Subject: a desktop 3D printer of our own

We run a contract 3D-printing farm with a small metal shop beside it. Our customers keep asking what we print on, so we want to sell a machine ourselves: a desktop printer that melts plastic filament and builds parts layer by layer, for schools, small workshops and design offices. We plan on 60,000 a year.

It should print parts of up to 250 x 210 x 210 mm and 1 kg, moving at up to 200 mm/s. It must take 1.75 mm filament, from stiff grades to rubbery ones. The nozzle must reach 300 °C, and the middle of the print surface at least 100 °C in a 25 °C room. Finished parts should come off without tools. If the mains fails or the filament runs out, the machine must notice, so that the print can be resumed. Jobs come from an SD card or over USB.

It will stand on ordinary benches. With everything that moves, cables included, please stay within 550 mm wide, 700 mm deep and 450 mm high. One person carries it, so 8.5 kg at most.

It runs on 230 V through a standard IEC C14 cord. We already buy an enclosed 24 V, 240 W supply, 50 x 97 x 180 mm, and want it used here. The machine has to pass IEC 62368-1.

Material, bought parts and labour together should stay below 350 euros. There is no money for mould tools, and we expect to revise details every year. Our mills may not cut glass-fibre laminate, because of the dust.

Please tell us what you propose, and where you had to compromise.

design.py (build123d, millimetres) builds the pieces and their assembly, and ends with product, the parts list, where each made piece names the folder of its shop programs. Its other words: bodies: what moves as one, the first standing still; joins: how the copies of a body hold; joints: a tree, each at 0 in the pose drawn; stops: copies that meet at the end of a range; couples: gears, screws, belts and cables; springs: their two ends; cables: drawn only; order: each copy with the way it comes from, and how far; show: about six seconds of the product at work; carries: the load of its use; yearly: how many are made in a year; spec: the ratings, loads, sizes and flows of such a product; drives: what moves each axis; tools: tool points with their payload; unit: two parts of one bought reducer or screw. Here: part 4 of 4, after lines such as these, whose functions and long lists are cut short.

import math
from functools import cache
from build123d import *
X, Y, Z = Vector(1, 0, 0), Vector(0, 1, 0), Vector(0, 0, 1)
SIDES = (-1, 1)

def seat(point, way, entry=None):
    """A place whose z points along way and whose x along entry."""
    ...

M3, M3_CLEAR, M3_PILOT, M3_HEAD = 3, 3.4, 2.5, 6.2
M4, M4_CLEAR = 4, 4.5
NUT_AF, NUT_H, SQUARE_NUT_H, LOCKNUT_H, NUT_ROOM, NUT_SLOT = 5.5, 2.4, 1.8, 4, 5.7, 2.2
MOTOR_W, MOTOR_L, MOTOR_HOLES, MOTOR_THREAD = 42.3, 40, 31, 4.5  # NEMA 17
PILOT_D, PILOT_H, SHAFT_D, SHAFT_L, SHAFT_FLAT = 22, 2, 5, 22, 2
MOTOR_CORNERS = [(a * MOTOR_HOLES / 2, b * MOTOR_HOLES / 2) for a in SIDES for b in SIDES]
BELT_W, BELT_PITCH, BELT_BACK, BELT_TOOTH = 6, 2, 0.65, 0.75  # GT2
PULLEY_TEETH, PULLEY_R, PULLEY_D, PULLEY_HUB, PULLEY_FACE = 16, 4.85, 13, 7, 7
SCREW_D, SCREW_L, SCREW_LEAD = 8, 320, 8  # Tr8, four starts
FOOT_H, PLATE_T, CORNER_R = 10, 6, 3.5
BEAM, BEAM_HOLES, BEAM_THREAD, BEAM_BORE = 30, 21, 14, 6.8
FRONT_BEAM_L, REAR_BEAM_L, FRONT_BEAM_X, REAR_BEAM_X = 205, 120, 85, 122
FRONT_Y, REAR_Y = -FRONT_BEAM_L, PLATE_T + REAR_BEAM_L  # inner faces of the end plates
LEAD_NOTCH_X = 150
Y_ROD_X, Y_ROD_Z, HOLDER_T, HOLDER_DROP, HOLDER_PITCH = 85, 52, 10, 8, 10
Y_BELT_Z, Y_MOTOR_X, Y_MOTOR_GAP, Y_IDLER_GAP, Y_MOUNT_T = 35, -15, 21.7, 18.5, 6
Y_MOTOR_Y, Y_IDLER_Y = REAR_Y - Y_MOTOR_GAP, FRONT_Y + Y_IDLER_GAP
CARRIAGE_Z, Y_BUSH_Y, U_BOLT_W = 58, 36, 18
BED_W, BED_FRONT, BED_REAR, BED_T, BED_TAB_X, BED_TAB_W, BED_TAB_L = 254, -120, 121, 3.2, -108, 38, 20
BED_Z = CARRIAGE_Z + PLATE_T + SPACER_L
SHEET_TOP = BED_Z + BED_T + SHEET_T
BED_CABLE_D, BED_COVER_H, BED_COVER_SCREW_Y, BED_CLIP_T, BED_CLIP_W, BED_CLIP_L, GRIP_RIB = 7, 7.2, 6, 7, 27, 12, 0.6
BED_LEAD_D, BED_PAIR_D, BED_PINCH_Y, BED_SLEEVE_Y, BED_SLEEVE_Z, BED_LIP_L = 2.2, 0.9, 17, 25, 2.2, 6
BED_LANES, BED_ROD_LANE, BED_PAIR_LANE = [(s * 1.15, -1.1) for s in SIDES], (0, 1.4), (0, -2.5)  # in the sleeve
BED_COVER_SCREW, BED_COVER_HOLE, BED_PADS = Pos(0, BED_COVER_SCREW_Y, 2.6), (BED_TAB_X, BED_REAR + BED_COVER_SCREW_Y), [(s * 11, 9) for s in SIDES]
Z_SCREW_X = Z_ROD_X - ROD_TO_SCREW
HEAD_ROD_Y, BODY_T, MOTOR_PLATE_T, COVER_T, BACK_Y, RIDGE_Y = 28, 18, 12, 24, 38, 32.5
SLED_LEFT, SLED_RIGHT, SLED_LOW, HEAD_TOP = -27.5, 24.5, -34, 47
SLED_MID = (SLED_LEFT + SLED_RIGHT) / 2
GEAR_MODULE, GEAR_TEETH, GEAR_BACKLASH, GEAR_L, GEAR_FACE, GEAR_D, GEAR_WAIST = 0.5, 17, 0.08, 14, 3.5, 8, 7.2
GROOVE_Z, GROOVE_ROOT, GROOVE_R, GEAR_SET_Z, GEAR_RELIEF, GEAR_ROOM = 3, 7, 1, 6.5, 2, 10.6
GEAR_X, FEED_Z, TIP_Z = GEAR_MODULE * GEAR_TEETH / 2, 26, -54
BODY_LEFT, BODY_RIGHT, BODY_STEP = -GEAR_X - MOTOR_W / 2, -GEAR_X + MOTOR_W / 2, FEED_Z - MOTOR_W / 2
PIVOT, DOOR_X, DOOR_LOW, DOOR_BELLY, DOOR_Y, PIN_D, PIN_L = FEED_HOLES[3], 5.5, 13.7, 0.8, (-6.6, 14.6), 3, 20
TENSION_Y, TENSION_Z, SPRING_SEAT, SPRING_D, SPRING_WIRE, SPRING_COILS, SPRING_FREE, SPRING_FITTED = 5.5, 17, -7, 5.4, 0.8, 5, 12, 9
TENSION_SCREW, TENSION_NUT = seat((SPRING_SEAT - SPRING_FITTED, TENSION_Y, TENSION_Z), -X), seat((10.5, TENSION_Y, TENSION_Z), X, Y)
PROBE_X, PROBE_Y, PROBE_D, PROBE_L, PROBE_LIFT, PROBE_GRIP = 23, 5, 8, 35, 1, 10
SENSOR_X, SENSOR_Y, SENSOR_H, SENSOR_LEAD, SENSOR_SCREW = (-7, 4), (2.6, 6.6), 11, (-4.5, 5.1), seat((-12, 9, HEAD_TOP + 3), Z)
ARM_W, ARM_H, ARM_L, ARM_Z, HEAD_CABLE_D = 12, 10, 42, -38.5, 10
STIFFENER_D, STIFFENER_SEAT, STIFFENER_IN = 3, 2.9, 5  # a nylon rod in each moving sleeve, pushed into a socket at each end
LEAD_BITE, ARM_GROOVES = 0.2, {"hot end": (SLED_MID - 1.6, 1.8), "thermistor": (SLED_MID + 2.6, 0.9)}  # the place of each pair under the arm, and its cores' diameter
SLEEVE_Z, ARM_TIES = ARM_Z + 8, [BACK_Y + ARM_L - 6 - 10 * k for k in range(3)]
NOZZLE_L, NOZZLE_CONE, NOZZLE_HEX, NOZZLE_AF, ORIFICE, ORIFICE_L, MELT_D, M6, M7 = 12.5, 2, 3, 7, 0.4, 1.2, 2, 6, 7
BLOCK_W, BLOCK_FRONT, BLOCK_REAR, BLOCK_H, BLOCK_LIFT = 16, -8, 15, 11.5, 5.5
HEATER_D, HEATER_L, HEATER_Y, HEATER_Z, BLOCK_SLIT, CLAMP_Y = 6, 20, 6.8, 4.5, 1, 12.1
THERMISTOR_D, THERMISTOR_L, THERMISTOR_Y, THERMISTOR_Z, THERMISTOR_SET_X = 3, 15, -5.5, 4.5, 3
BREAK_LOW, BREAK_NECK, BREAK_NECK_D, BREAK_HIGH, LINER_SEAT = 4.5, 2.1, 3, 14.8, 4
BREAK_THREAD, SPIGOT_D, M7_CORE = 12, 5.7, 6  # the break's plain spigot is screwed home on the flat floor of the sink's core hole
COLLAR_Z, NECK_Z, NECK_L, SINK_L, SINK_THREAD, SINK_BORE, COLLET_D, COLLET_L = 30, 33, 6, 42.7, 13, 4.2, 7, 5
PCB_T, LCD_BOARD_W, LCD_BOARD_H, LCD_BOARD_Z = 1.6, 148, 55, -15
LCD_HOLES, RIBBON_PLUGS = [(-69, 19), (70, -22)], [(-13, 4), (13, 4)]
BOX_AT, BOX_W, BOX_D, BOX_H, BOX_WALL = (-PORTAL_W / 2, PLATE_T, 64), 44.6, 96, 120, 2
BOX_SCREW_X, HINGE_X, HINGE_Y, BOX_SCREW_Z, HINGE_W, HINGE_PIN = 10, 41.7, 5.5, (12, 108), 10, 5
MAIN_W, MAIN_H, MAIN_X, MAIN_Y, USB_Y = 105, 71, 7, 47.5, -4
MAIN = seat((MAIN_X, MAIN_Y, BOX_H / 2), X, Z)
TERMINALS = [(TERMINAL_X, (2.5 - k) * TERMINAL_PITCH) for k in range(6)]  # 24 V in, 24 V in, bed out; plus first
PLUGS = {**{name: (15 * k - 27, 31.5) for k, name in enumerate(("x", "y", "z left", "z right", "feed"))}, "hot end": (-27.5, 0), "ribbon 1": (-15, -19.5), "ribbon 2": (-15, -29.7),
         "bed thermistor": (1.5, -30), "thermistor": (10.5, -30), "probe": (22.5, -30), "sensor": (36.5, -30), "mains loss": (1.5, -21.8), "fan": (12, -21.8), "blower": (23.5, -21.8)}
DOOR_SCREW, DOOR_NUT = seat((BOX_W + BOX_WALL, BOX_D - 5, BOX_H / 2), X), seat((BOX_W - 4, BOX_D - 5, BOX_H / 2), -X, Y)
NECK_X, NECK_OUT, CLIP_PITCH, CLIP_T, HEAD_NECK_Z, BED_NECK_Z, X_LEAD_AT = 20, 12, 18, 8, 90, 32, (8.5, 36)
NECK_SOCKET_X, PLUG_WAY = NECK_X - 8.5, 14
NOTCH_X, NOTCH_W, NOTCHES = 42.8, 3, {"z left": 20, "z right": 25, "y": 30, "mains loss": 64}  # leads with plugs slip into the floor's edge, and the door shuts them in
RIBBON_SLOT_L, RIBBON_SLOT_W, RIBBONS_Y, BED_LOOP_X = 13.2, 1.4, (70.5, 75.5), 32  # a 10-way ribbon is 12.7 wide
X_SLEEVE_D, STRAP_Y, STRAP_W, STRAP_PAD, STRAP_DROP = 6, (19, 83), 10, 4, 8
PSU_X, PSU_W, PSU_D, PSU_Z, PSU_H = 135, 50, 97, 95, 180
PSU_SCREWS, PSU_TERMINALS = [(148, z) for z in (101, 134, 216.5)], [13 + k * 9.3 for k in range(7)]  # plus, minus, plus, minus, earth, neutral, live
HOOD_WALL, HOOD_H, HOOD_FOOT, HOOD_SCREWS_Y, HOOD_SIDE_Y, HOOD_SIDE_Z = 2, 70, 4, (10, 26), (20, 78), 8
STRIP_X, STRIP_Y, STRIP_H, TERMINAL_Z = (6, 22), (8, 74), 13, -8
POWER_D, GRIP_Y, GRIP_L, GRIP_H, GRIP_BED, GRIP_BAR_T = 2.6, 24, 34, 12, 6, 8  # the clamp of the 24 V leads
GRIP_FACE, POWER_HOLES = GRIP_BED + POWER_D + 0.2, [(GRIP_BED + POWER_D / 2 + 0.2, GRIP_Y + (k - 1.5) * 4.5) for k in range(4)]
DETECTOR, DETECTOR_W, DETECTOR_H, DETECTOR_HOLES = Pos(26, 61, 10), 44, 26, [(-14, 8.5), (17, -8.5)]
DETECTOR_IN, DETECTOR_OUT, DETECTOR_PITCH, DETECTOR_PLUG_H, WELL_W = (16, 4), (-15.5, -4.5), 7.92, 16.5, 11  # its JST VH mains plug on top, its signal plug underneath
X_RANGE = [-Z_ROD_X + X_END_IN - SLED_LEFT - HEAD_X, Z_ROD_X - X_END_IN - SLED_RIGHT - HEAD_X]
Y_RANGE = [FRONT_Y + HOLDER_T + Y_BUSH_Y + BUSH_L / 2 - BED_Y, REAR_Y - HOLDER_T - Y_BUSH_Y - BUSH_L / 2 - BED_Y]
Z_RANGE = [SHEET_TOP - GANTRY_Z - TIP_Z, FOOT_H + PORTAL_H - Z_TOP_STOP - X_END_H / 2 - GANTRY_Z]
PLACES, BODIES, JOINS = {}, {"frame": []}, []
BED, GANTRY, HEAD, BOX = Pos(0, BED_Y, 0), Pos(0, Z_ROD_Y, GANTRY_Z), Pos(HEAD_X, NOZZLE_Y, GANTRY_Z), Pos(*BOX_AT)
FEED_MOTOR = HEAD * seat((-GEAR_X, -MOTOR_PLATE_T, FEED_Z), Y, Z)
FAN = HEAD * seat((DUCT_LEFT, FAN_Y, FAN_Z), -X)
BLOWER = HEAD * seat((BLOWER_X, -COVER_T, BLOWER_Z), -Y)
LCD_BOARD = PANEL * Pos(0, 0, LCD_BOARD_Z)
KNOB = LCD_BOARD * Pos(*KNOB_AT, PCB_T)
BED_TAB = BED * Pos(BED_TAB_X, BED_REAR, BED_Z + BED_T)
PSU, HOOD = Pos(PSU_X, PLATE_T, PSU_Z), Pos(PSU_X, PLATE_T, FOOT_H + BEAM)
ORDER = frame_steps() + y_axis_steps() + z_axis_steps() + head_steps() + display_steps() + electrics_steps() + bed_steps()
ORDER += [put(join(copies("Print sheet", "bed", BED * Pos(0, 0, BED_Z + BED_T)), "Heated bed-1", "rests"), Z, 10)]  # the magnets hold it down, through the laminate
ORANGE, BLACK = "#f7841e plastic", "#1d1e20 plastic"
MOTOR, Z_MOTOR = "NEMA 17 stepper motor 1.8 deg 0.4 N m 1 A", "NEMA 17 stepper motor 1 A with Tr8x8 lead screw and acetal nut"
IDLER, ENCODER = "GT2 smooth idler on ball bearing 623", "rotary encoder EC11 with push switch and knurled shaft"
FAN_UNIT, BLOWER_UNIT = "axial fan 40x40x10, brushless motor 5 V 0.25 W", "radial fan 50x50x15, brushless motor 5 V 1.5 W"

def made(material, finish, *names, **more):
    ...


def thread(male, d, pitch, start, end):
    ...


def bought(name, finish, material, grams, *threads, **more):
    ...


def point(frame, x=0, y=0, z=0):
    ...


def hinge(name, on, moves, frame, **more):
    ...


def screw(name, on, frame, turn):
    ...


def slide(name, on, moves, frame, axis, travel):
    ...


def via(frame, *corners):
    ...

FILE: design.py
def run(radius, **stretches):
    """Each stretch lies on one body, straight from corner to corner with the corners rounded; between two bodies a cable hangs free."""
    points = []
    for body, corners in stretches.items():
        legs = [b - a for a, b in zip(corners, corners[1:])]
        reach = [0, *[math.tan(math.radians(a.get_angle(b)) / 2) for a, b in zip(legs, legs[1:])], 0]
        fits = [leg.length / (a + b + 1e-9) for leg, a, b in zip(legs, reach, reach[1:])]
        cuts = [t * min(radius, *fits[max(k - 1, 0):k + 1]) for k, t in enumerate(reach)]
        for k, leg in enumerate(legs):
            way, ends = leg.normalized(), (cuts[k], leg.length - cuts[k + 1])
            points += [(body, corners[k] + way * along, way) for along in (ends if ends[1] - ends[0] > 0.5 else ends[1:] if k else ends[:1])]
    return points


def shifted(points, offset):
    return [(body, at + Vector(offset), way) for body, at, way in points]


def cable(d, finishes, points, flat=False):
    """One core for each finish, side by side; a flat pair lies level."""
    spread = {1: [(0, 0, 0)], 2: [(1, -1, 0), (-1, 1, 0)] if flat else [(0.7, 0.7, 0.7), (-0.7, -0.7, -0.7)]}.get(len(finishes), [(1, 1, 1), (1, -1, -1), (-1, 1, -1), (-1, -1, 1)])
    return [{"d": d, "finish": finish, "through": [[body, [round(v, 2) for v in at], [round(v, 3) for v in way]] for body, at, way in shifted(points, Vector(offset) * (d / 2))]}
            for finish, offset in zip(finishes, spread)]


MOTOR_THREADS = [thread(False, M3, 0.5, (a, b, 0), (a, b, -MOTOR_THREAD)) for a, b in MOTOR_CORNERS]
BREAK_TOP = BREAK_LOW + BREAK_NECK + BREAK_HIGH

STANDARDS = {"Screw M3": "ISO4762", "Screw M5": "ISO7380", "Button screw M3": "ISO7380", "Button screw M4": "ISO7380", "Set screw M3": "ISO4026", "Countersunk screw M3": "ISO10642"}

PIECES = {
    **made("aluminium 6061-T6", "#26282b paint", "Portal", "Front plate", "Rear plate", "Y carriage"),
    **made("aluminium 6063-T6", "#1b1c1e anodised", "Long extrusion", "Short extrusion"),
    **made("hardened shaft steel", "chrome", "X rod", "Y rod", "Z rod"),
    **made("PETG", ORANGE, "Y rod holder", "Y motor holder", "Y idler fork", "Y belt anchor", "Y belt tensioner", "Z bottom left", "Z bottom right", "Z top left", "Z top right",
           "X end motor", "X end idler", "Display cover", "Display support", "Knob"),
    **made("PETG", BLACK, "Z screw cap", "X carriage", "X carriage back", "Cable arm", "Extruder body", "Extruder motor plate", "Extruder cover", "Idler door", "Sensor cover",
           "Door hinge", "Head cable clip", "Heater cable clip", "Cable strap", "Lead clamp"),
    **made("PETG V0", BLACK, "Board box", "Box door", "Supply cover"),
    **made("ASA", BLACK, "Bed cable cover", "Bed cable clip"),
    **made("ABS", ORANGE, "Fan shroud"),
    **made("PETG", "#e6c65a plastic", "Feed spinner"),
    **made("case-hardening steel 16MnCr5", "steel", "Idler gear"),
    **made("case-hardening steel 16MnCr5", "steel", "Drive gear", threads=[thread(False, M3, 0.5, (SHAFT_D / 2, 0, GEAR_SET_Z), (GEAR_D / 2, 0, GEAR_SET_Z))]),
    **made("stainless steel 304", "stainless steel", "Tension spring"),
    **made("aluminium 6061-T6", "aluminium", "Bed spacer"),
    **made("aluminium 6061-T6", "aluminium", "Heat sink", threads=[thread(False, M7, 1, (0, 0, 0), (0, 0, SINK_THREAD))]),
    **made("aluminium 6061-T6", "aluminium", "Heater block", threads=[thread(False, M6, 1, (0, 0, 0), (0, 0, BLOCK_H))]),
    **made("stainless steel 303", "stainless steel", "Heat break", threads=[thread(True, M6, 1, (0, 0, 0), (0, 0, BREAK_LOW)), thread(True, M7, 1, (0, 0, BREAK_TOP - BREAK_HIGH), (0, 0, BREAK_TOP - BREAK_HIGH + BREAK_THREAD))]),
    **made("brass C360", "brass", "Nozzle", threads=[thread(True, M6, 1, (0, 0, NOZZLE_L - 6), (0, 0, NOZZLE_L))]),
    **made("PTFE", "white plastic", "Liner"),
    **made("spring steel", "#54493c paint", "Print sheet"),
    **made("FR4", "#17181a plastic", "Heated bed", "Main board", "Display board", "Mains detector"),
    "Stepper": bought(MOTOR, "#222326 paint", "steel", 225, *MOTOR_THREADS), "Stepper rotor": bought(MOTOR, "steel", "steel", 55),
    "Z stepper": bought(Z_MOTOR, "#222326 paint", "steel", 225, *MOTOR_THREADS), "Leadscrew": bought(Z_MOTOR, "#8b8782 steel", "steel", 150), "Z nut": bought(Z_MOTOR, BLACK, "acetal (POM)", 3),
    "Pulley": bought("GT2 pulley 16 teeth, bore 5", "aluminium", "aluminium", 3, *[thread(False, M3, 0.5, way * (SHAFT_D / 2) + Z * (PULLEY_HUB / 2), way * (PULLEY_D / 2) + Z * (PULLEY_HUB / 2)) for way in (X, Y)]),
    "Idler wheel": bought(IDLER, "aluminium", "aluminium", 3), "Idler hub": bought(IDLER, "steel", "steel", 1),
    "X belt": bought("GT2 timing belt 6 wide, cut to 800", "black rubber", "rubber", 7), "Y belt": bought("GT2 timing belt 6 wide, cut to 614", "black rubber", "rubber", 5),
    "Bushing": bought("linear ball bushing LM8UU", "steel", "steel", 12),
    "U-bolt": bought("U-bolt M3 x 18", "stainless steel", "steel", 3.5, *[thread(True, M3, 0.5, (s * U_BOLT_W / 2, 0, 6), (s * U_BOLT_W / 2, 0, 16.5)) for s in SIDES]),
    "Foot": bought("rubber foot for 8 mm slot", "black rubber", "rubber", 6), "Cable tie": bought("cable tie 2.5 x 100", BLACK, "PA6", 0.2),
    "Sleeve tie": bought("cable tie 2.5 x 140", BLACK, "PA6", 0.3), "Stop tie": bought("cable tie 2.5 x 60", BLACK, "PA6", 0.1),
    "Warning label": bought("adhesive warning label 36 x 72", "#e3df3c plastic", "PET", 0.5),
    "Needle cage": bought("needle bearing cage K3x5x7", BLACK, "steel", 0.3), "Idler pin": bought("hardened dowel pin 3 m6 x 20", "steel", "bearing steel 100Cr6", 1.1), "Sheet pin": bought("knurled pin 3 x 6", "steel", "steel", 0.3),
    "Collet": bought("push-fit collet for 4 mm tube", BLACK, "acetal (POM)", 0.2),
    "Heater": bought("cartridge heater 6 x 20, 24 V 40 W", "stainless steel", "stainless steel 304", 4), "Thermistor": bought("cartridge thermistor 3 x 15, 100 k", "copper", "copper", 1),
    "Probe": bought("inductive proximity sensor M8 5 V", "steel", "brass C360", 9), "Filament sensor": bought("optical filament sensor PAT9125 5 V", "#a02020 plastic", "FR4", 1),
    "Fan frame": bought(FAN_UNIT, "#e3cdb6 plastic", "PBT-GF30", 11), "Fan rotor": bought(FAN_UNIT, "#6d3a2c plastic", "PBT-GF30", 5),
    "Blower case": bought(BLOWER_UNIT, BLACK, "PBT-GF30", 18), "Blower rotor": bought(BLOWER_UNIT, "#2b2c2f plastic", "PBT-GF30", 8),
    "Spinner magnet": {"bought": "MAGNET 5x2"}, "Bed magnet": bought("high-temperature magnet 20 x 10 x 4", "steel", "steel", 6),
    "Bed thermistor": bought("film thermistor 100 k", "#c88a2a plastic", "PET", 0.2),
    "Display module": bought("character LCD module 2004, 5 V", "#24307d plastic", "glass", 70),
    "Encoder": bought(ENCODER, "steel", "steel", 3), "Encoder shaft": bought(ENCODER, "aluminium", "aluminium", 2),
    "Card socket": bought("SD card socket", "steel", "steel", 2), "SD card": bought("SD card", "#6b4a9c plastic", "ABS", 2),
    "Power supply": bought("enclosed power supply 230 V to 24 V 240 W", "#3a3d40 paint", "aluminium", 750,
                           *[thread(False, M4, 0.7, (x - PSU_X, 0, z - PSU_Z), (x - PSU_X, 6, z - PSU_Z)) for x, z in PSU_SCREWS],
                           *[thread(False, M3, 0.5, (PSU_W, y, HOOD_SIDE_Z), (PSU_W - 5, y, HOOD_SIDE_Z)) for y in HOOD_SIDE_Y]),
    "Mains inlet": bought("IEC C14 inlet 250 V with fuse 3.15 A", BLACK, "PA6 V0", 16), "Mains switch": bought("rocker switch 250 V 6 A", BLACK, "PA6 V0", 5),
    "Nut M3": {"bought": "ISO4032 M3"}, "Locknut M3": {"bought": "ISO10511 M3"}, "Washer M3": {"bought": "ISO7089 M3", "finish": "stainless steel"},
    "Square nut M3": bought("square nut DIN562 M3", "zinc steel", "steel", 0.3, thread(False, M3, 0.5, (0, 0, 0), (0, 0, SQUARE_NUT_H))),
    "Slot nut M3": bought("T-slot nut M3 for 8 mm slot", "zinc steel", "steel", 3.5, thread(False, M3, 0.5, (0, 0, 0), (0, 0, -3.5))),
    **{name: {"bought": f"{STANDARDS[name.split('x')[0]]} {name.split()[-1]}", **({} if name.startswith("Set") else {"finish": "stainless steel"})} for name in PLACES if name.split("x")[0] in STANDARDS},
    **{f"Forming screw M3x{n}": bought(f"thread-forming socket screw M3x{n}", "stainless steel", "steel", 0.5 + 0.05 * n, thread(True, M3, -0.5, (0, 0, 0), (0, 0, -n))) for n in (10, 16, 22)},
}

PER_MM = 360 / (PULLEY_TEETH * BELT_PITCH)
DOOR_OPEN, BOX_OPEN, TENSION_OUT, DOOR_SCREW_OUT = 171, 90.5, 14 * 360, 16 * 360
WORLD, BEND, UNDER_Z, BEHIND_Y = Pos(), 12, FOOT_H - 2, BACK_Y + 1.8
SLEEVE, RED, WHITE, GREY, BROWN, BLUE, GREEN, YELLOW = "black rubber", *(f"#{code} plastic" for code in ("b3231c", "e8e6e0", "9a9da1", "6b4226", "2a5db0", "2f8f4e", "c9c22a"))
BRAID, NYLON = "#b3231c glass fibre", "#1d1e20 nylon"  # on the cartridge heater's own leads; the rods in the sleeves
MOTOR_CORES, FAN_CORES, PAIR = (BLACK, GREEN, RED, BLUE), (BLACK, RED, YELLOW), (BLACK, BLACK)
# The sleeves are split along their length and wrap themselves round the leads.
HEAD_SLEEVE = run(75, head=via(HEAD, (SLED_MID, BACK_Y + 12, SLEEVE_Z), (SLED_MID, 150, SLEEVE_Z), (-40, 195, 0)), frame=via(BOX, (58, 180, 165), (NECK_X, 170, HEAD_NECK_Z), (NECK_X, BOX_D, HEAD_NECK_Z)))
BED_SLEEVE = run(50, bed=via(BED_TAB, (0, BED_SLEEVE_Y, BED_SLEEVE_Z), (0, 75, BED_SLEEVE_Z), (3, 95, 10)), frame=via(BOX, (40, 185, 62), (NECK_X - 6, 165, BED_NECK_Z), (NECK_X, 125, BED_NECK_Z), (NECK_X, BOX_D, BED_NECK_Z)))
X_SLEEVE = run(45, gantry=via(PLACES["Stepper"][1], (0, -24, -35.5), (0, -34, -35.5), (-14, -52, -38)),
               frame=via(WORLD, (-262, 46, 90), (-292, 48, 46), (-250, 20, 46)) + via(BOX, (-23, *X_LEAD_AT), (6, *X_LEAD_AT)))


def to_plug(name, over, *before):
    """Corners in the box that end by dropping into a plug of the main board."""
    return via(BOX, *before) + via(BOX * MAIN, (*PLUGS[name], over - MAIN_X), (*PLUGS[name], PCB_T + 1))


def up_to_plug(name, x, y):
    """Up through the floor of the box."""
    return via(BOX, (x, y, -12), (x, y, BOX_H / 2 + PLUGS[name][0])) + to_plug(name, x)[1:]


def from_below(name, lane, x, y):
    """Out from under the left rear extrusion."""
    return via(WORLD, (-REAR_BEAM_X, lane, UNDER_Z), (BOX_AT[0] + x - 12, lane, UNDER_Z)) + up_to_plug(name, x, y)


def side_notch(side, z):
    """Through a notch of the carriage and onto its back."""
    edge = SLED_MID + side * ((SLED_RIGHT - SLED_LEFT) / 2 - 2)
    return [(edge, RIDGE_Y + 1, z), (edge - side * 6, BEHIND_Y, z), (SLED_MID + side * 12, BEHIND_Y, z), (SLED_MID + side * 4, BEHIND_Y, z - 9)]


def under_arm(pair):
    """Along its groove, through all three ties."""
    (x, d), low = ARM_GROOVES[pair], ARM_Z - ARM_H / 2
    return [(x, HEAD_ROD_Y - 2, low - d / 2 - 0.1), (x, BACK_Y + 5, low - d / 2 - 0.1), (x, BACK_Y + 11, low + d / 2 - LEAD_BITE), (x, BACK_Y + ARM_L + 2, low + d / 2 - LEAD_BITE)]


def stiffener(sleeve, lane, start, z):
    """From its socket on the moving end, along the sleeve, and out through the seam into its socket in the neck of the box."""
    socket = via(BOX, (NECK_SOCKET_X, BOX_D + NECK_OUT + 3, z), (NECK_SOCKET_X, BOX_D + NECK_OUT - 2 * STIFFENER_IN, z))
    return start + shifted([at for at in sleeve[1:] if at[1].Y > socket[0].Y + 20 or at[0] != "frame"], (lane[0], 0, lane[1])) + run(BEND, frame=socket)


def from_neck(lane, z):
    return (NECK_X + lane[0], BOX_D - 1, z + lane[1]), (NECK_X + lane[0], BOX_D - 8, z + lane[1])


def head_lead(plug, lane, over, corners):
    """Along its lane of the sleeve, and over the board to its plug."""
    x, z, (_, y, level) = SLED_MID + lane[0], SLEEVE_Z + lane[1], corners[-1]
    entry = [(x, y, z), (x, y + 12, z)] if level > z else [(x, y + 10, z), (x, y + 20, z)]
    inside = from_neck(lane, HEAD_NECK_Z)
    return run(BEND, head=via(HEAD, *corners, *entry)) + shifted(HEAD_SLEEVE[1:-1], (lane[0], 0, lane[1])) + run(BEND, frame=to_plug(plug, over, *inside, (over, *inside[1][1:])))


def to_terminal(k, x):
    """The last stretch into a terminal of the supply, in the cover's coordinates."""
    z = PSU_Z - FOOT_H - BEAM + TERMINAL_Z
    return (x, PSU_TERMINALS[k], z), (sum(STRIP_X) / 2, PSU_TERMINALS[k], z)


def supply_lead(k):
    """Through the clamp and the floor of the cover, and across under the frame."""
    hole, lane = POWER_HOLES[k], PLATE_T + MAIN_Y - TERMINALS[k][1]
    return (via(HOOD, *reversed(to_terminal(k, 32)), (32, PSU_TERMINALS[k], 31), (*hole, 26), (*hole, -5), (hole[0] + 4, lane - PLATE_T, UNDER_Z - FOOT_H - BEAM - 0.5))
            + via(WORLD, (REAR_BEAM_X - BEAM, lane, UNDER_Z), (-REAR_BEAM_X, lane, UNDER_Z), (BOX_AT[0] + MAIN_X + 5.5, lane, UNDER_Z)) + via(BOX * MAIN, (*TERMINALS[k], 5.5)))


def detector_lead(k, side, lane, back):
    """From the detector's mains plug, in a loop beside the rocker, to a terminal of the supply."""
    x, y, z = (DETECTOR * Pos(DETECTOR_IN[0], DETECTOR_IN[1] + side * DETECTOR_PITCH / 2, PCB_T + DETECTOR_PLUG_H)).position
    low, ends = z + 7.5, [(a, b, c + 2.5) for a, b, c in to_terminal(k, lane)]
    return via(HOOD, (x, y, z), (x, y, low), (lane, back, low), (lane, back, ends[0][2]), *ends)


def bed_lead(k):
    """From its solder hole, under the cover's rib, through the sleeve, to the terminal block."""
    y, lane, z = MAIN_Y - TERMINALS[k][1], BED_LANES[k - 4], BED_LEAD_D / 2
    inside = via(BOX, *from_neck(lane, BED_NECK_Z), (BED_LOOP_X, BOX_D - 20, BED_NECK_Z), (BED_LOOP_X, y, 14), (BED_LOOP_X, y, -9), (MAIN_X + 5.5, y, -9)) + via(BOX * MAIN, (*TERMINALS[k], 5.5))
    corners = via(BED_TAB, (*BED_PADS[k - 4], z), (lane[0], BED_SLEEVE_Y + 1, z), (lane[0], BED_SLEEVE_Y + 10, z))
    return run(BEND / 2, bed=corners) + shifted(BED_SLEEVE[1:-1], (lane[0], 0, lane[1])) + run(BEND, frame=inside)


def bed_pair():
    """From the thermistor, under the bed, through the clip's lip and up into the sleeve."""
    under, (_, lane) = -BED_T - BED_PAIR_D / 2, BED_PAIR_LANE
    corners = via(BED * Pos(0, 0, BED_Z + BED_T), (-2, 56, under), (-84, 56, under))
    corners += via(BED_TAB, (24, -12, under), (7, 10, under), (0, 11.5, under), (0, BED_TAB_L + 1.5, under), (0, BED_SLEEVE_Y + 1.5, BED_SLEEVE_Z + lane), (0, BED_SLEEVE_Y + 10, BED_SLEEVE_Z + lane))
    return run(BEND / 3, bed=corners) + shifted(BED_SLEEVE[1:-1], Z * lane) + run(BEND, frame=to_plug("bed thermistor", 31, *from_neck(BED_PAIR_LANE, BED_NECK_Z), (31, BOX_D - 8, BED_NECK_Z)))


def ribbon(k):
    """From the display, along the inner slot of the left extrusion, to the box."""
    (a, b), z, slot, low = RIBBON_PLUGS[2 - k], FOOT_H + BEAM / 2 + 3 * k - 4.5, BEAM / 2 - FRONT_BEAM_X - 4, 4 + k
    return (via(LCD_BOARD, (a, b, -1), (a, b, -16)) + via(WORLD, (a - 10, FRONT_Y - 18, 7 + k), (a - 25, FRONT_Y + 8, 7 + k), (slot + 12, FRONT_Y + 30, z), (slot, FRONT_Y + 45, z), (slot, -45, z),
                                                         (slot + 12, -30, z), (slot + 12, -10, low), (slot + 12, 68 + 3 * k, low), (BOX_AT[0] + 38, 68 + 3 * k, low))
            + up_to_plug(f"ribbon {k}", 38, RIBBONS_Y[k - 1]))


# Rails:   230 V from the inlet (fuse 3.15 A) through the rocker to the supply; the rocker cuts all drives and heaters.
#          24 V 10 A from the supply by two pairs to the main board: 5 A fuse for motors and converter, 5 A for the hot end, 15 A for the bed.
#          5 V 2 A from the board's converter for logic, display, sensors and fans; 3.3 V on the display board for the card.
# Motors:  X, Y and feed each on a TMC2130 (0.96 A rms at most), both Z motors on a fourth; four-core leads. The drivers sense a stall for homing.
# Heaters: hot end 1.7 A and bed 8 A when cold, each on a MOSFET; their thermistors on analogue inputs. Head sleeve and bed sleeve.
# Others:  fan and blower on small MOSFETs with speed inputs, probe and filament sensor on inputs, all in the head sleeve.
#          Knob, reset key (stops every drive), beeper, display and card by two 10-way ribbons.
#          Mains detector, with a varistor, across the supply's input (1.2 mA); its optocoupler reaches an input by a pair that never enters the mains chamber.
CABLES = [
    *cable(2.2, [BROWN], run(BEND, frame=via(HOOD, (18, 77, 25.5), (18, 77, 36), (21.5, 84.5, 45)))),
    # The supply is wired with its terminals above the cover's rim; as it goes down, its mains leads fold into loops
    *cable(2.2, [BROWN], run(BEND, frame=via(HOOD, (28.5, 83, 47), (28.5, 76, 47), (28.5, 76, 30), (35, 62, 30), *to_terminal(6, 37)))),
    *cable(2.2, [BLUE], run(BEND, frame=via(HOOD, (32, 75, 23.5), (32, 54, 23.5), (48, 54, 23.5), *to_terminal(5, 48)))),
    *cable(2.2, [GREEN], run(BEND, frame=via(HOOD, (25, 75, 27.5), (25, PSU_TERMINALS[4], 27.5), (46, PSU_TERMINALS[4], 20), *to_terminal(4, 46)))),
    *cable(2.2, [BROWN], run(BEND, frame=detector_lead(6, 1, 42, 90))), *cable(2.2, [BLUE], run(BEND, frame=detector_lead(5, -1, 48, 78))),
    *[core for k in range(4) for core in cable(POWER_D, [BLACK if k % 2 else RED], run(BEND, frame=supply_lead(k)))],
    *cable(1, (BLACK, WHITE), run(BEND, frame=via(HOOD * DETECTOR, (*DETECTOR_OUT, -1), (*DETECTOR_OUT, UNDER_Z - FOOT_H - BEAM - DETECTOR.position.Z)) + from_below("mains loss", 68, NOTCH_X, NOTCHES["mains loss"]))),
    *[core for k in (1, 2) for core in cable(1, [GREY], run(BEND, frame=ribbon(k)))],
    # Motors on the frame and the gantry
    *cable(1.2, MOTOR_CORES, run(BEND, frame=via(PLACES["Stepper"][0], (0, -22, -35.5), (0, -40, -35.5)) + via(WORLD, (-75, 63.5, UNDER_Z)) + from_below("y", 63.5, NOTCH_X, NOTCHES["y"]))),
    *cable(1.2, MOTOR_CORES, run(BEND, frame=via(WORLD, (-Z_SCREW_X, -7, 20.5), (-LEAD_NOTCH_X - 3, -3, 11.5), (-LEAD_NOTCH_X, 24, 11.5)) + up_to_plug("z left", NOTCH_X, NOTCHES["z left"]))),
    *cable(1.2, MOTOR_CORES, run(BEND, frame=via(WORLD, (Z_SCREW_X, -7, 20.5), (LEAD_NOTCH_X + 3, -3, 11.5), (LEAD_NOTCH_X - 5, 28, UNDER_Z)) + from_below("z right", 28, NOTCH_X, NOTCHES["z right"]))),
    *cable(X_SLEEVE_D, [SLEEVE], X_SLEEVE),
    *cable(1.2, MOTOR_CORES, shifted(X_SLEEVE[:1], Z * 2) + X_SLEEVE[1:-1] + run(BEND, frame=to_plug("x", 40, (6, *X_LEAD_AT), (22, *X_LEAD_AT), (30, 10, 52), (42, 16, 44)))),
    # Head
    *cable(HEAD_CABLE_D - 0.4, [SLEEVE], HEAD_SLEEVE),
    *cable(STIFFENER_D, [NYLON], stiffener(HEAD_SLEEVE, (0, 0), run(BEND, head=via(HEAD, (SLED_MID, BACK_Y - STIFFENER_IN, SLEEVE_Z), (SLED_MID, BACK_Y + 12, SLEEVE_Z))), HEAD_NECK_Z)),  # keeps the sleeve arched
    *cable(1.2, MOTOR_CORES, head_lead("feed", (-2.2, 2.2), 35, [(BODY_LEFT - 1, -47.5, FEED_Z), (-35, -44, FEED_Z), (-29, -8, 12), (-27, 12, 12), (-26.8, 20, 12), *side_notch(-1, 12)])),
    *cable(0.9, FAN_CORES, head_lead("fan", (-3, -0.8), 33, [(-26.5, 12, 1), (-26.5, 12, 8.5), (-26.5, 20, 8.5), *side_notch(-1, 8.5)])),
    *cable(0.9, FAN_CORES, head_lead("blower", (2.3, 2.3), 33, [(26, -28, 2), (22.5, -20, 12), *side_notch(1, 12)])),
    *cable(0.9, (BROWN, BLUE, BLACK, WHITE), head_lead("probe", (3.1, -0.3), 31, [(PROBE_X, PROBE_Y, TIP_Z + PROBE_LIFT + PROBE_L), (22.5, PROBE_Y, 8.5), *side_notch(1, 8.5)])),
    *cable(0.9, (RED, BLACK, WHITE, BLUE), head_lead("sensor", (0.2, 3.3), 31, [(*SENSOR_LEAD, HEAD_TOP - 0.5), (*SENSOR_LEAD, HEAD_TOP + 16), (SLED_MID, BEHIND_Y, HEAD_TOP + 8)])),
    *cable(ARM_GROOVES["hot end"][1], (BRAID, BRAID), head_lead("hot end", (-0.9, -3), 36, [(1 - HEATER_L / 2, HEATER_Y, -44), (-24, HEATER_Y, -44), (-22, 19, -44.5), (-7, 19, -44.5), *under_arm("hot end")]), flat=True),
    *cable(ARM_GROOVES["thermistor"][1], PAIR, head_lead("thermistor", (2.2, -2.6), 31, [(-7.5, THERMISTOR_Y, -44), (-16, THERMISTOR_Y, -43), (-16, 19, -40.5), (-2, 19, -41), *under_arm("thermistor")]), flat=True),
    # Bed
    *cable(BED_CABLE_D - 0.4, [SLEEVE], BED_SLEEVE), *cable(BED_LEAD_D, [RED], bed_lead(4)), *cable(BED_LEAD_D, [BLACK], bed_lead(5)), *cable(BED_PAIR_D, (WHITE, WHITE), bed_pair(), flat=True),
    *cable(STIFFENER_D, [NYLON], stiffener(BED_SLEEVE, BED_ROD_LANE, run(BEND, bed=via(BED_TAB, *[(0, BED_SLEEVE_Y + y, BED_SLEEVE_Z + BED_ROD_LANE[1]) for y in (-4 - STIFFENER_IN, 10)])), BED_NECK_Z)),
]

product = {
    "name": "Cartesian filament printer i3 MK3",
    "yearly": 60000,
    "pieces": PIECES,
    "bodies": BODIES,
    "joins": JOINS,
    "joints": [
        slide("y", "frame", "bed", BED * Pos(0, 0, Y_ROD_Z), Y, Y_RANGE),
        slide("z", "frame", "gantry", GANTRY, Z, Z_RANGE),
        slide("x", "gantry", "head", HEAD * Pos(0, HEAD_ROD_Y, 0), X, X_RANGE),
        hinge("feed", "head", "feed rotor", FEED_MOTOR),
        hinge("y motor", "frame", "y rotor", seat((0, Y_MOTOR_Y, Y_BELT_Z), -X)),
        hinge("y idler", "frame", "y idler", seat(point(PLACES["Idler hub"][0]), -X)),
        hinge("x motor", "gantry", "x rotor", seat(point(PLACES["Stepper"][1]), Y)),
        hinge("x idler", "gantry", "x idler", PLACES["Idler hub"][1]),
        *[hinge(f"z {hand} motor", "frame", f"z {hand} screw", at) for hand, at in zip(("left", "right"), PLACES["Leadscrew"])],
        screw("tension screw", "door", HEAD * TENSION_SCREW, TENSION_OUT),
        # Shut, the door also rides on the filament against its spring, with the screw
        hinge("door", "head", "door", HEAD * seat((PIVOT[0], 0, PIVOT[1]), -Y), range=[0, DOOR_OPEN], after={"tension screw": TENSION_OUT}, holds_by="hand"),
        screw("door screw", "frame", BOX * DOOR_SCREW, DOOR_SCREW_OUT),
        hinge("box door", "frame", "box door", BOX * seat((HINGE_X, HINGE_Y, BOX_H / 2), -Z), range=[0, BOX_OPEN], after={"door screw": DOOR_SCREW_OUT, "y": round(Y_RANGE[0], 1)}),
        hinge("feed idler", "door", "feed idler", PLACES["Idler gear"][0]),
        hinge("fan", "head", "fan rotor", FAN),
        hinge("blower", "head", "blower rotor", BLOWER),
        hinge("knob", "frame", "knob", KNOB),
    ],
    "stops": [
        {"joint": "y", "at": round(Y_RANGE[0], 1), "between": ["Bushing-1", "Y rod holder-1"]}, {"joint": "y", "at": round(Y_RANGE[1], 1), "between": ["Bushing-2", "Y rod holder-3"]},
        {"joint": "z", "at": round(Z_RANGE[0], 1), "between": ["Nozzle-1", "Print sheet-1"]}, {"joint": "z", "at": round(Z_RANGE[1], 1), "between": ["X end motor-1", "Z top left-1"]},
        {"joint": "x", "at": round(X_RANGE[0], 1), "between": ["X carriage-1", "X end motor-1"]}, {"joint": "x", "at": round(X_RANGE[1], 1), "between": ["X carriage-1", "X end idler-1"]},
        {"joint": "door", "at": 0, "between": ["Idler door-1", "Extruder body-1"]},
    ],
    "couples": [
        {"follows": "y motor", "drive": "y", "ratio": PER_MM, "between": ["Pulley-1", "Y belt anchor-1"], "belt": "Y belt-1"},
        {"follows": "y idler", "drive": "y motor", "between": ["Idler wheel-1", "Pulley-1"], "belt": "Y belt-1"},
        {"follows": "x motor", "drive": "x", "ratio": PER_MM, "between": ["Pulley-2", "X carriage-1"], "belt": "X belt-1"},
        {"follows": "x idler", "drive": "x motor", "between": ["Idler wheel-2", "Pulley-2"], "belt": "X belt-1"},
        *[{"follows": f"z {hand} motor", "drive": "z", "ratio": -360 / SCREW_LEAD, "between": [f"Leadscrew-{k}", f"Z nut-{k}"], "unit": True} for k, hand in enumerate(("left", "right"), 1)],
        {"follows": "feed idler", "drive": "feed", "ratio": -1, "between": ["Idler gear-1", "Drive gear-1"]},
    ],
    "springs": [{"copy": "Tension spring-1", "from": ["head", point(HEAD, SPRING_SEAT, TENSION_Y, TENSION_Z)], "to": ["tension screw", point(HEAD * TENSION_SCREW)]}],
    "drives": [
        {"joint": "y", "by": ["Stepper-1", "Stepper rotor-1"], "rated": 45, "peak": 78, "speed": 200},
        {"joint": "x", "by": ["Stepper-2", "Stepper rotor-2"], "rated": 45, "peak": 78, "speed": 200},
        {"joint": "z", "by": ["Z stepper-1", "Leadscrew-1"], "rated": 90, "peak": 160, "speed": 12},
        {"joint": "feed", "by": ["Stepper-3", "Stepper rotor-3"], "rated": 0.22, "peak": 0.4, "speed": 1890},
        {"joint": "fan", "by": ["Fan frame-1", "Fan rotor-1"], "rated": 0.0002, "peak": 0.0004, "speed": 27000},
        {"joint": "blower", "by": ["Blower case-1", "Blower rotor-1"], "rated": 0.001, "peak": 0.002, "speed": 27000},
    ],
    "tools": [{"on": "Nozzle-1", "at": point(HEAD, 0, 0, TIP_Z), "payload_kg": 0}, {"on": "Print sheet-1", "at": point(BED, 0, 0, SHEET_TOP), "payload_kg": 1}],
    "carries": [{"on": ["Print sheet-1"], "newtons": 10}],
    "cables": CABLES,
    "order": ORDER,
    "show": [
        {"move": {"x": -190, "y": 20, "z": -52, "fan": 720}, "seconds": 1.6},
        {"move": {"x": 30, "feed": 360, "fan": 1440, "blower": 720}, "seconds": 1},
        {"move": {"y": 165, "feed": 720, "fan": 2160, "blower": 1440}, "seconds": 1},
        {"move": {"x": -190, "feed": 1080, "fan": 2880, "blower": 2160}, "seconds": 1},
        {"move": {"y": 20, "feed": 1440, "fan": 3600, "blower": 2880}, "seconds": 1},
        {"move": {"x": -77, "y": -30, "z": 130, "fan": 4320}, "seconds": 1.8},
    ],
    "spec": {"grams": 7000, "volts": 230, "watts": 240, "hot": {"Heater-1": 300}},
}
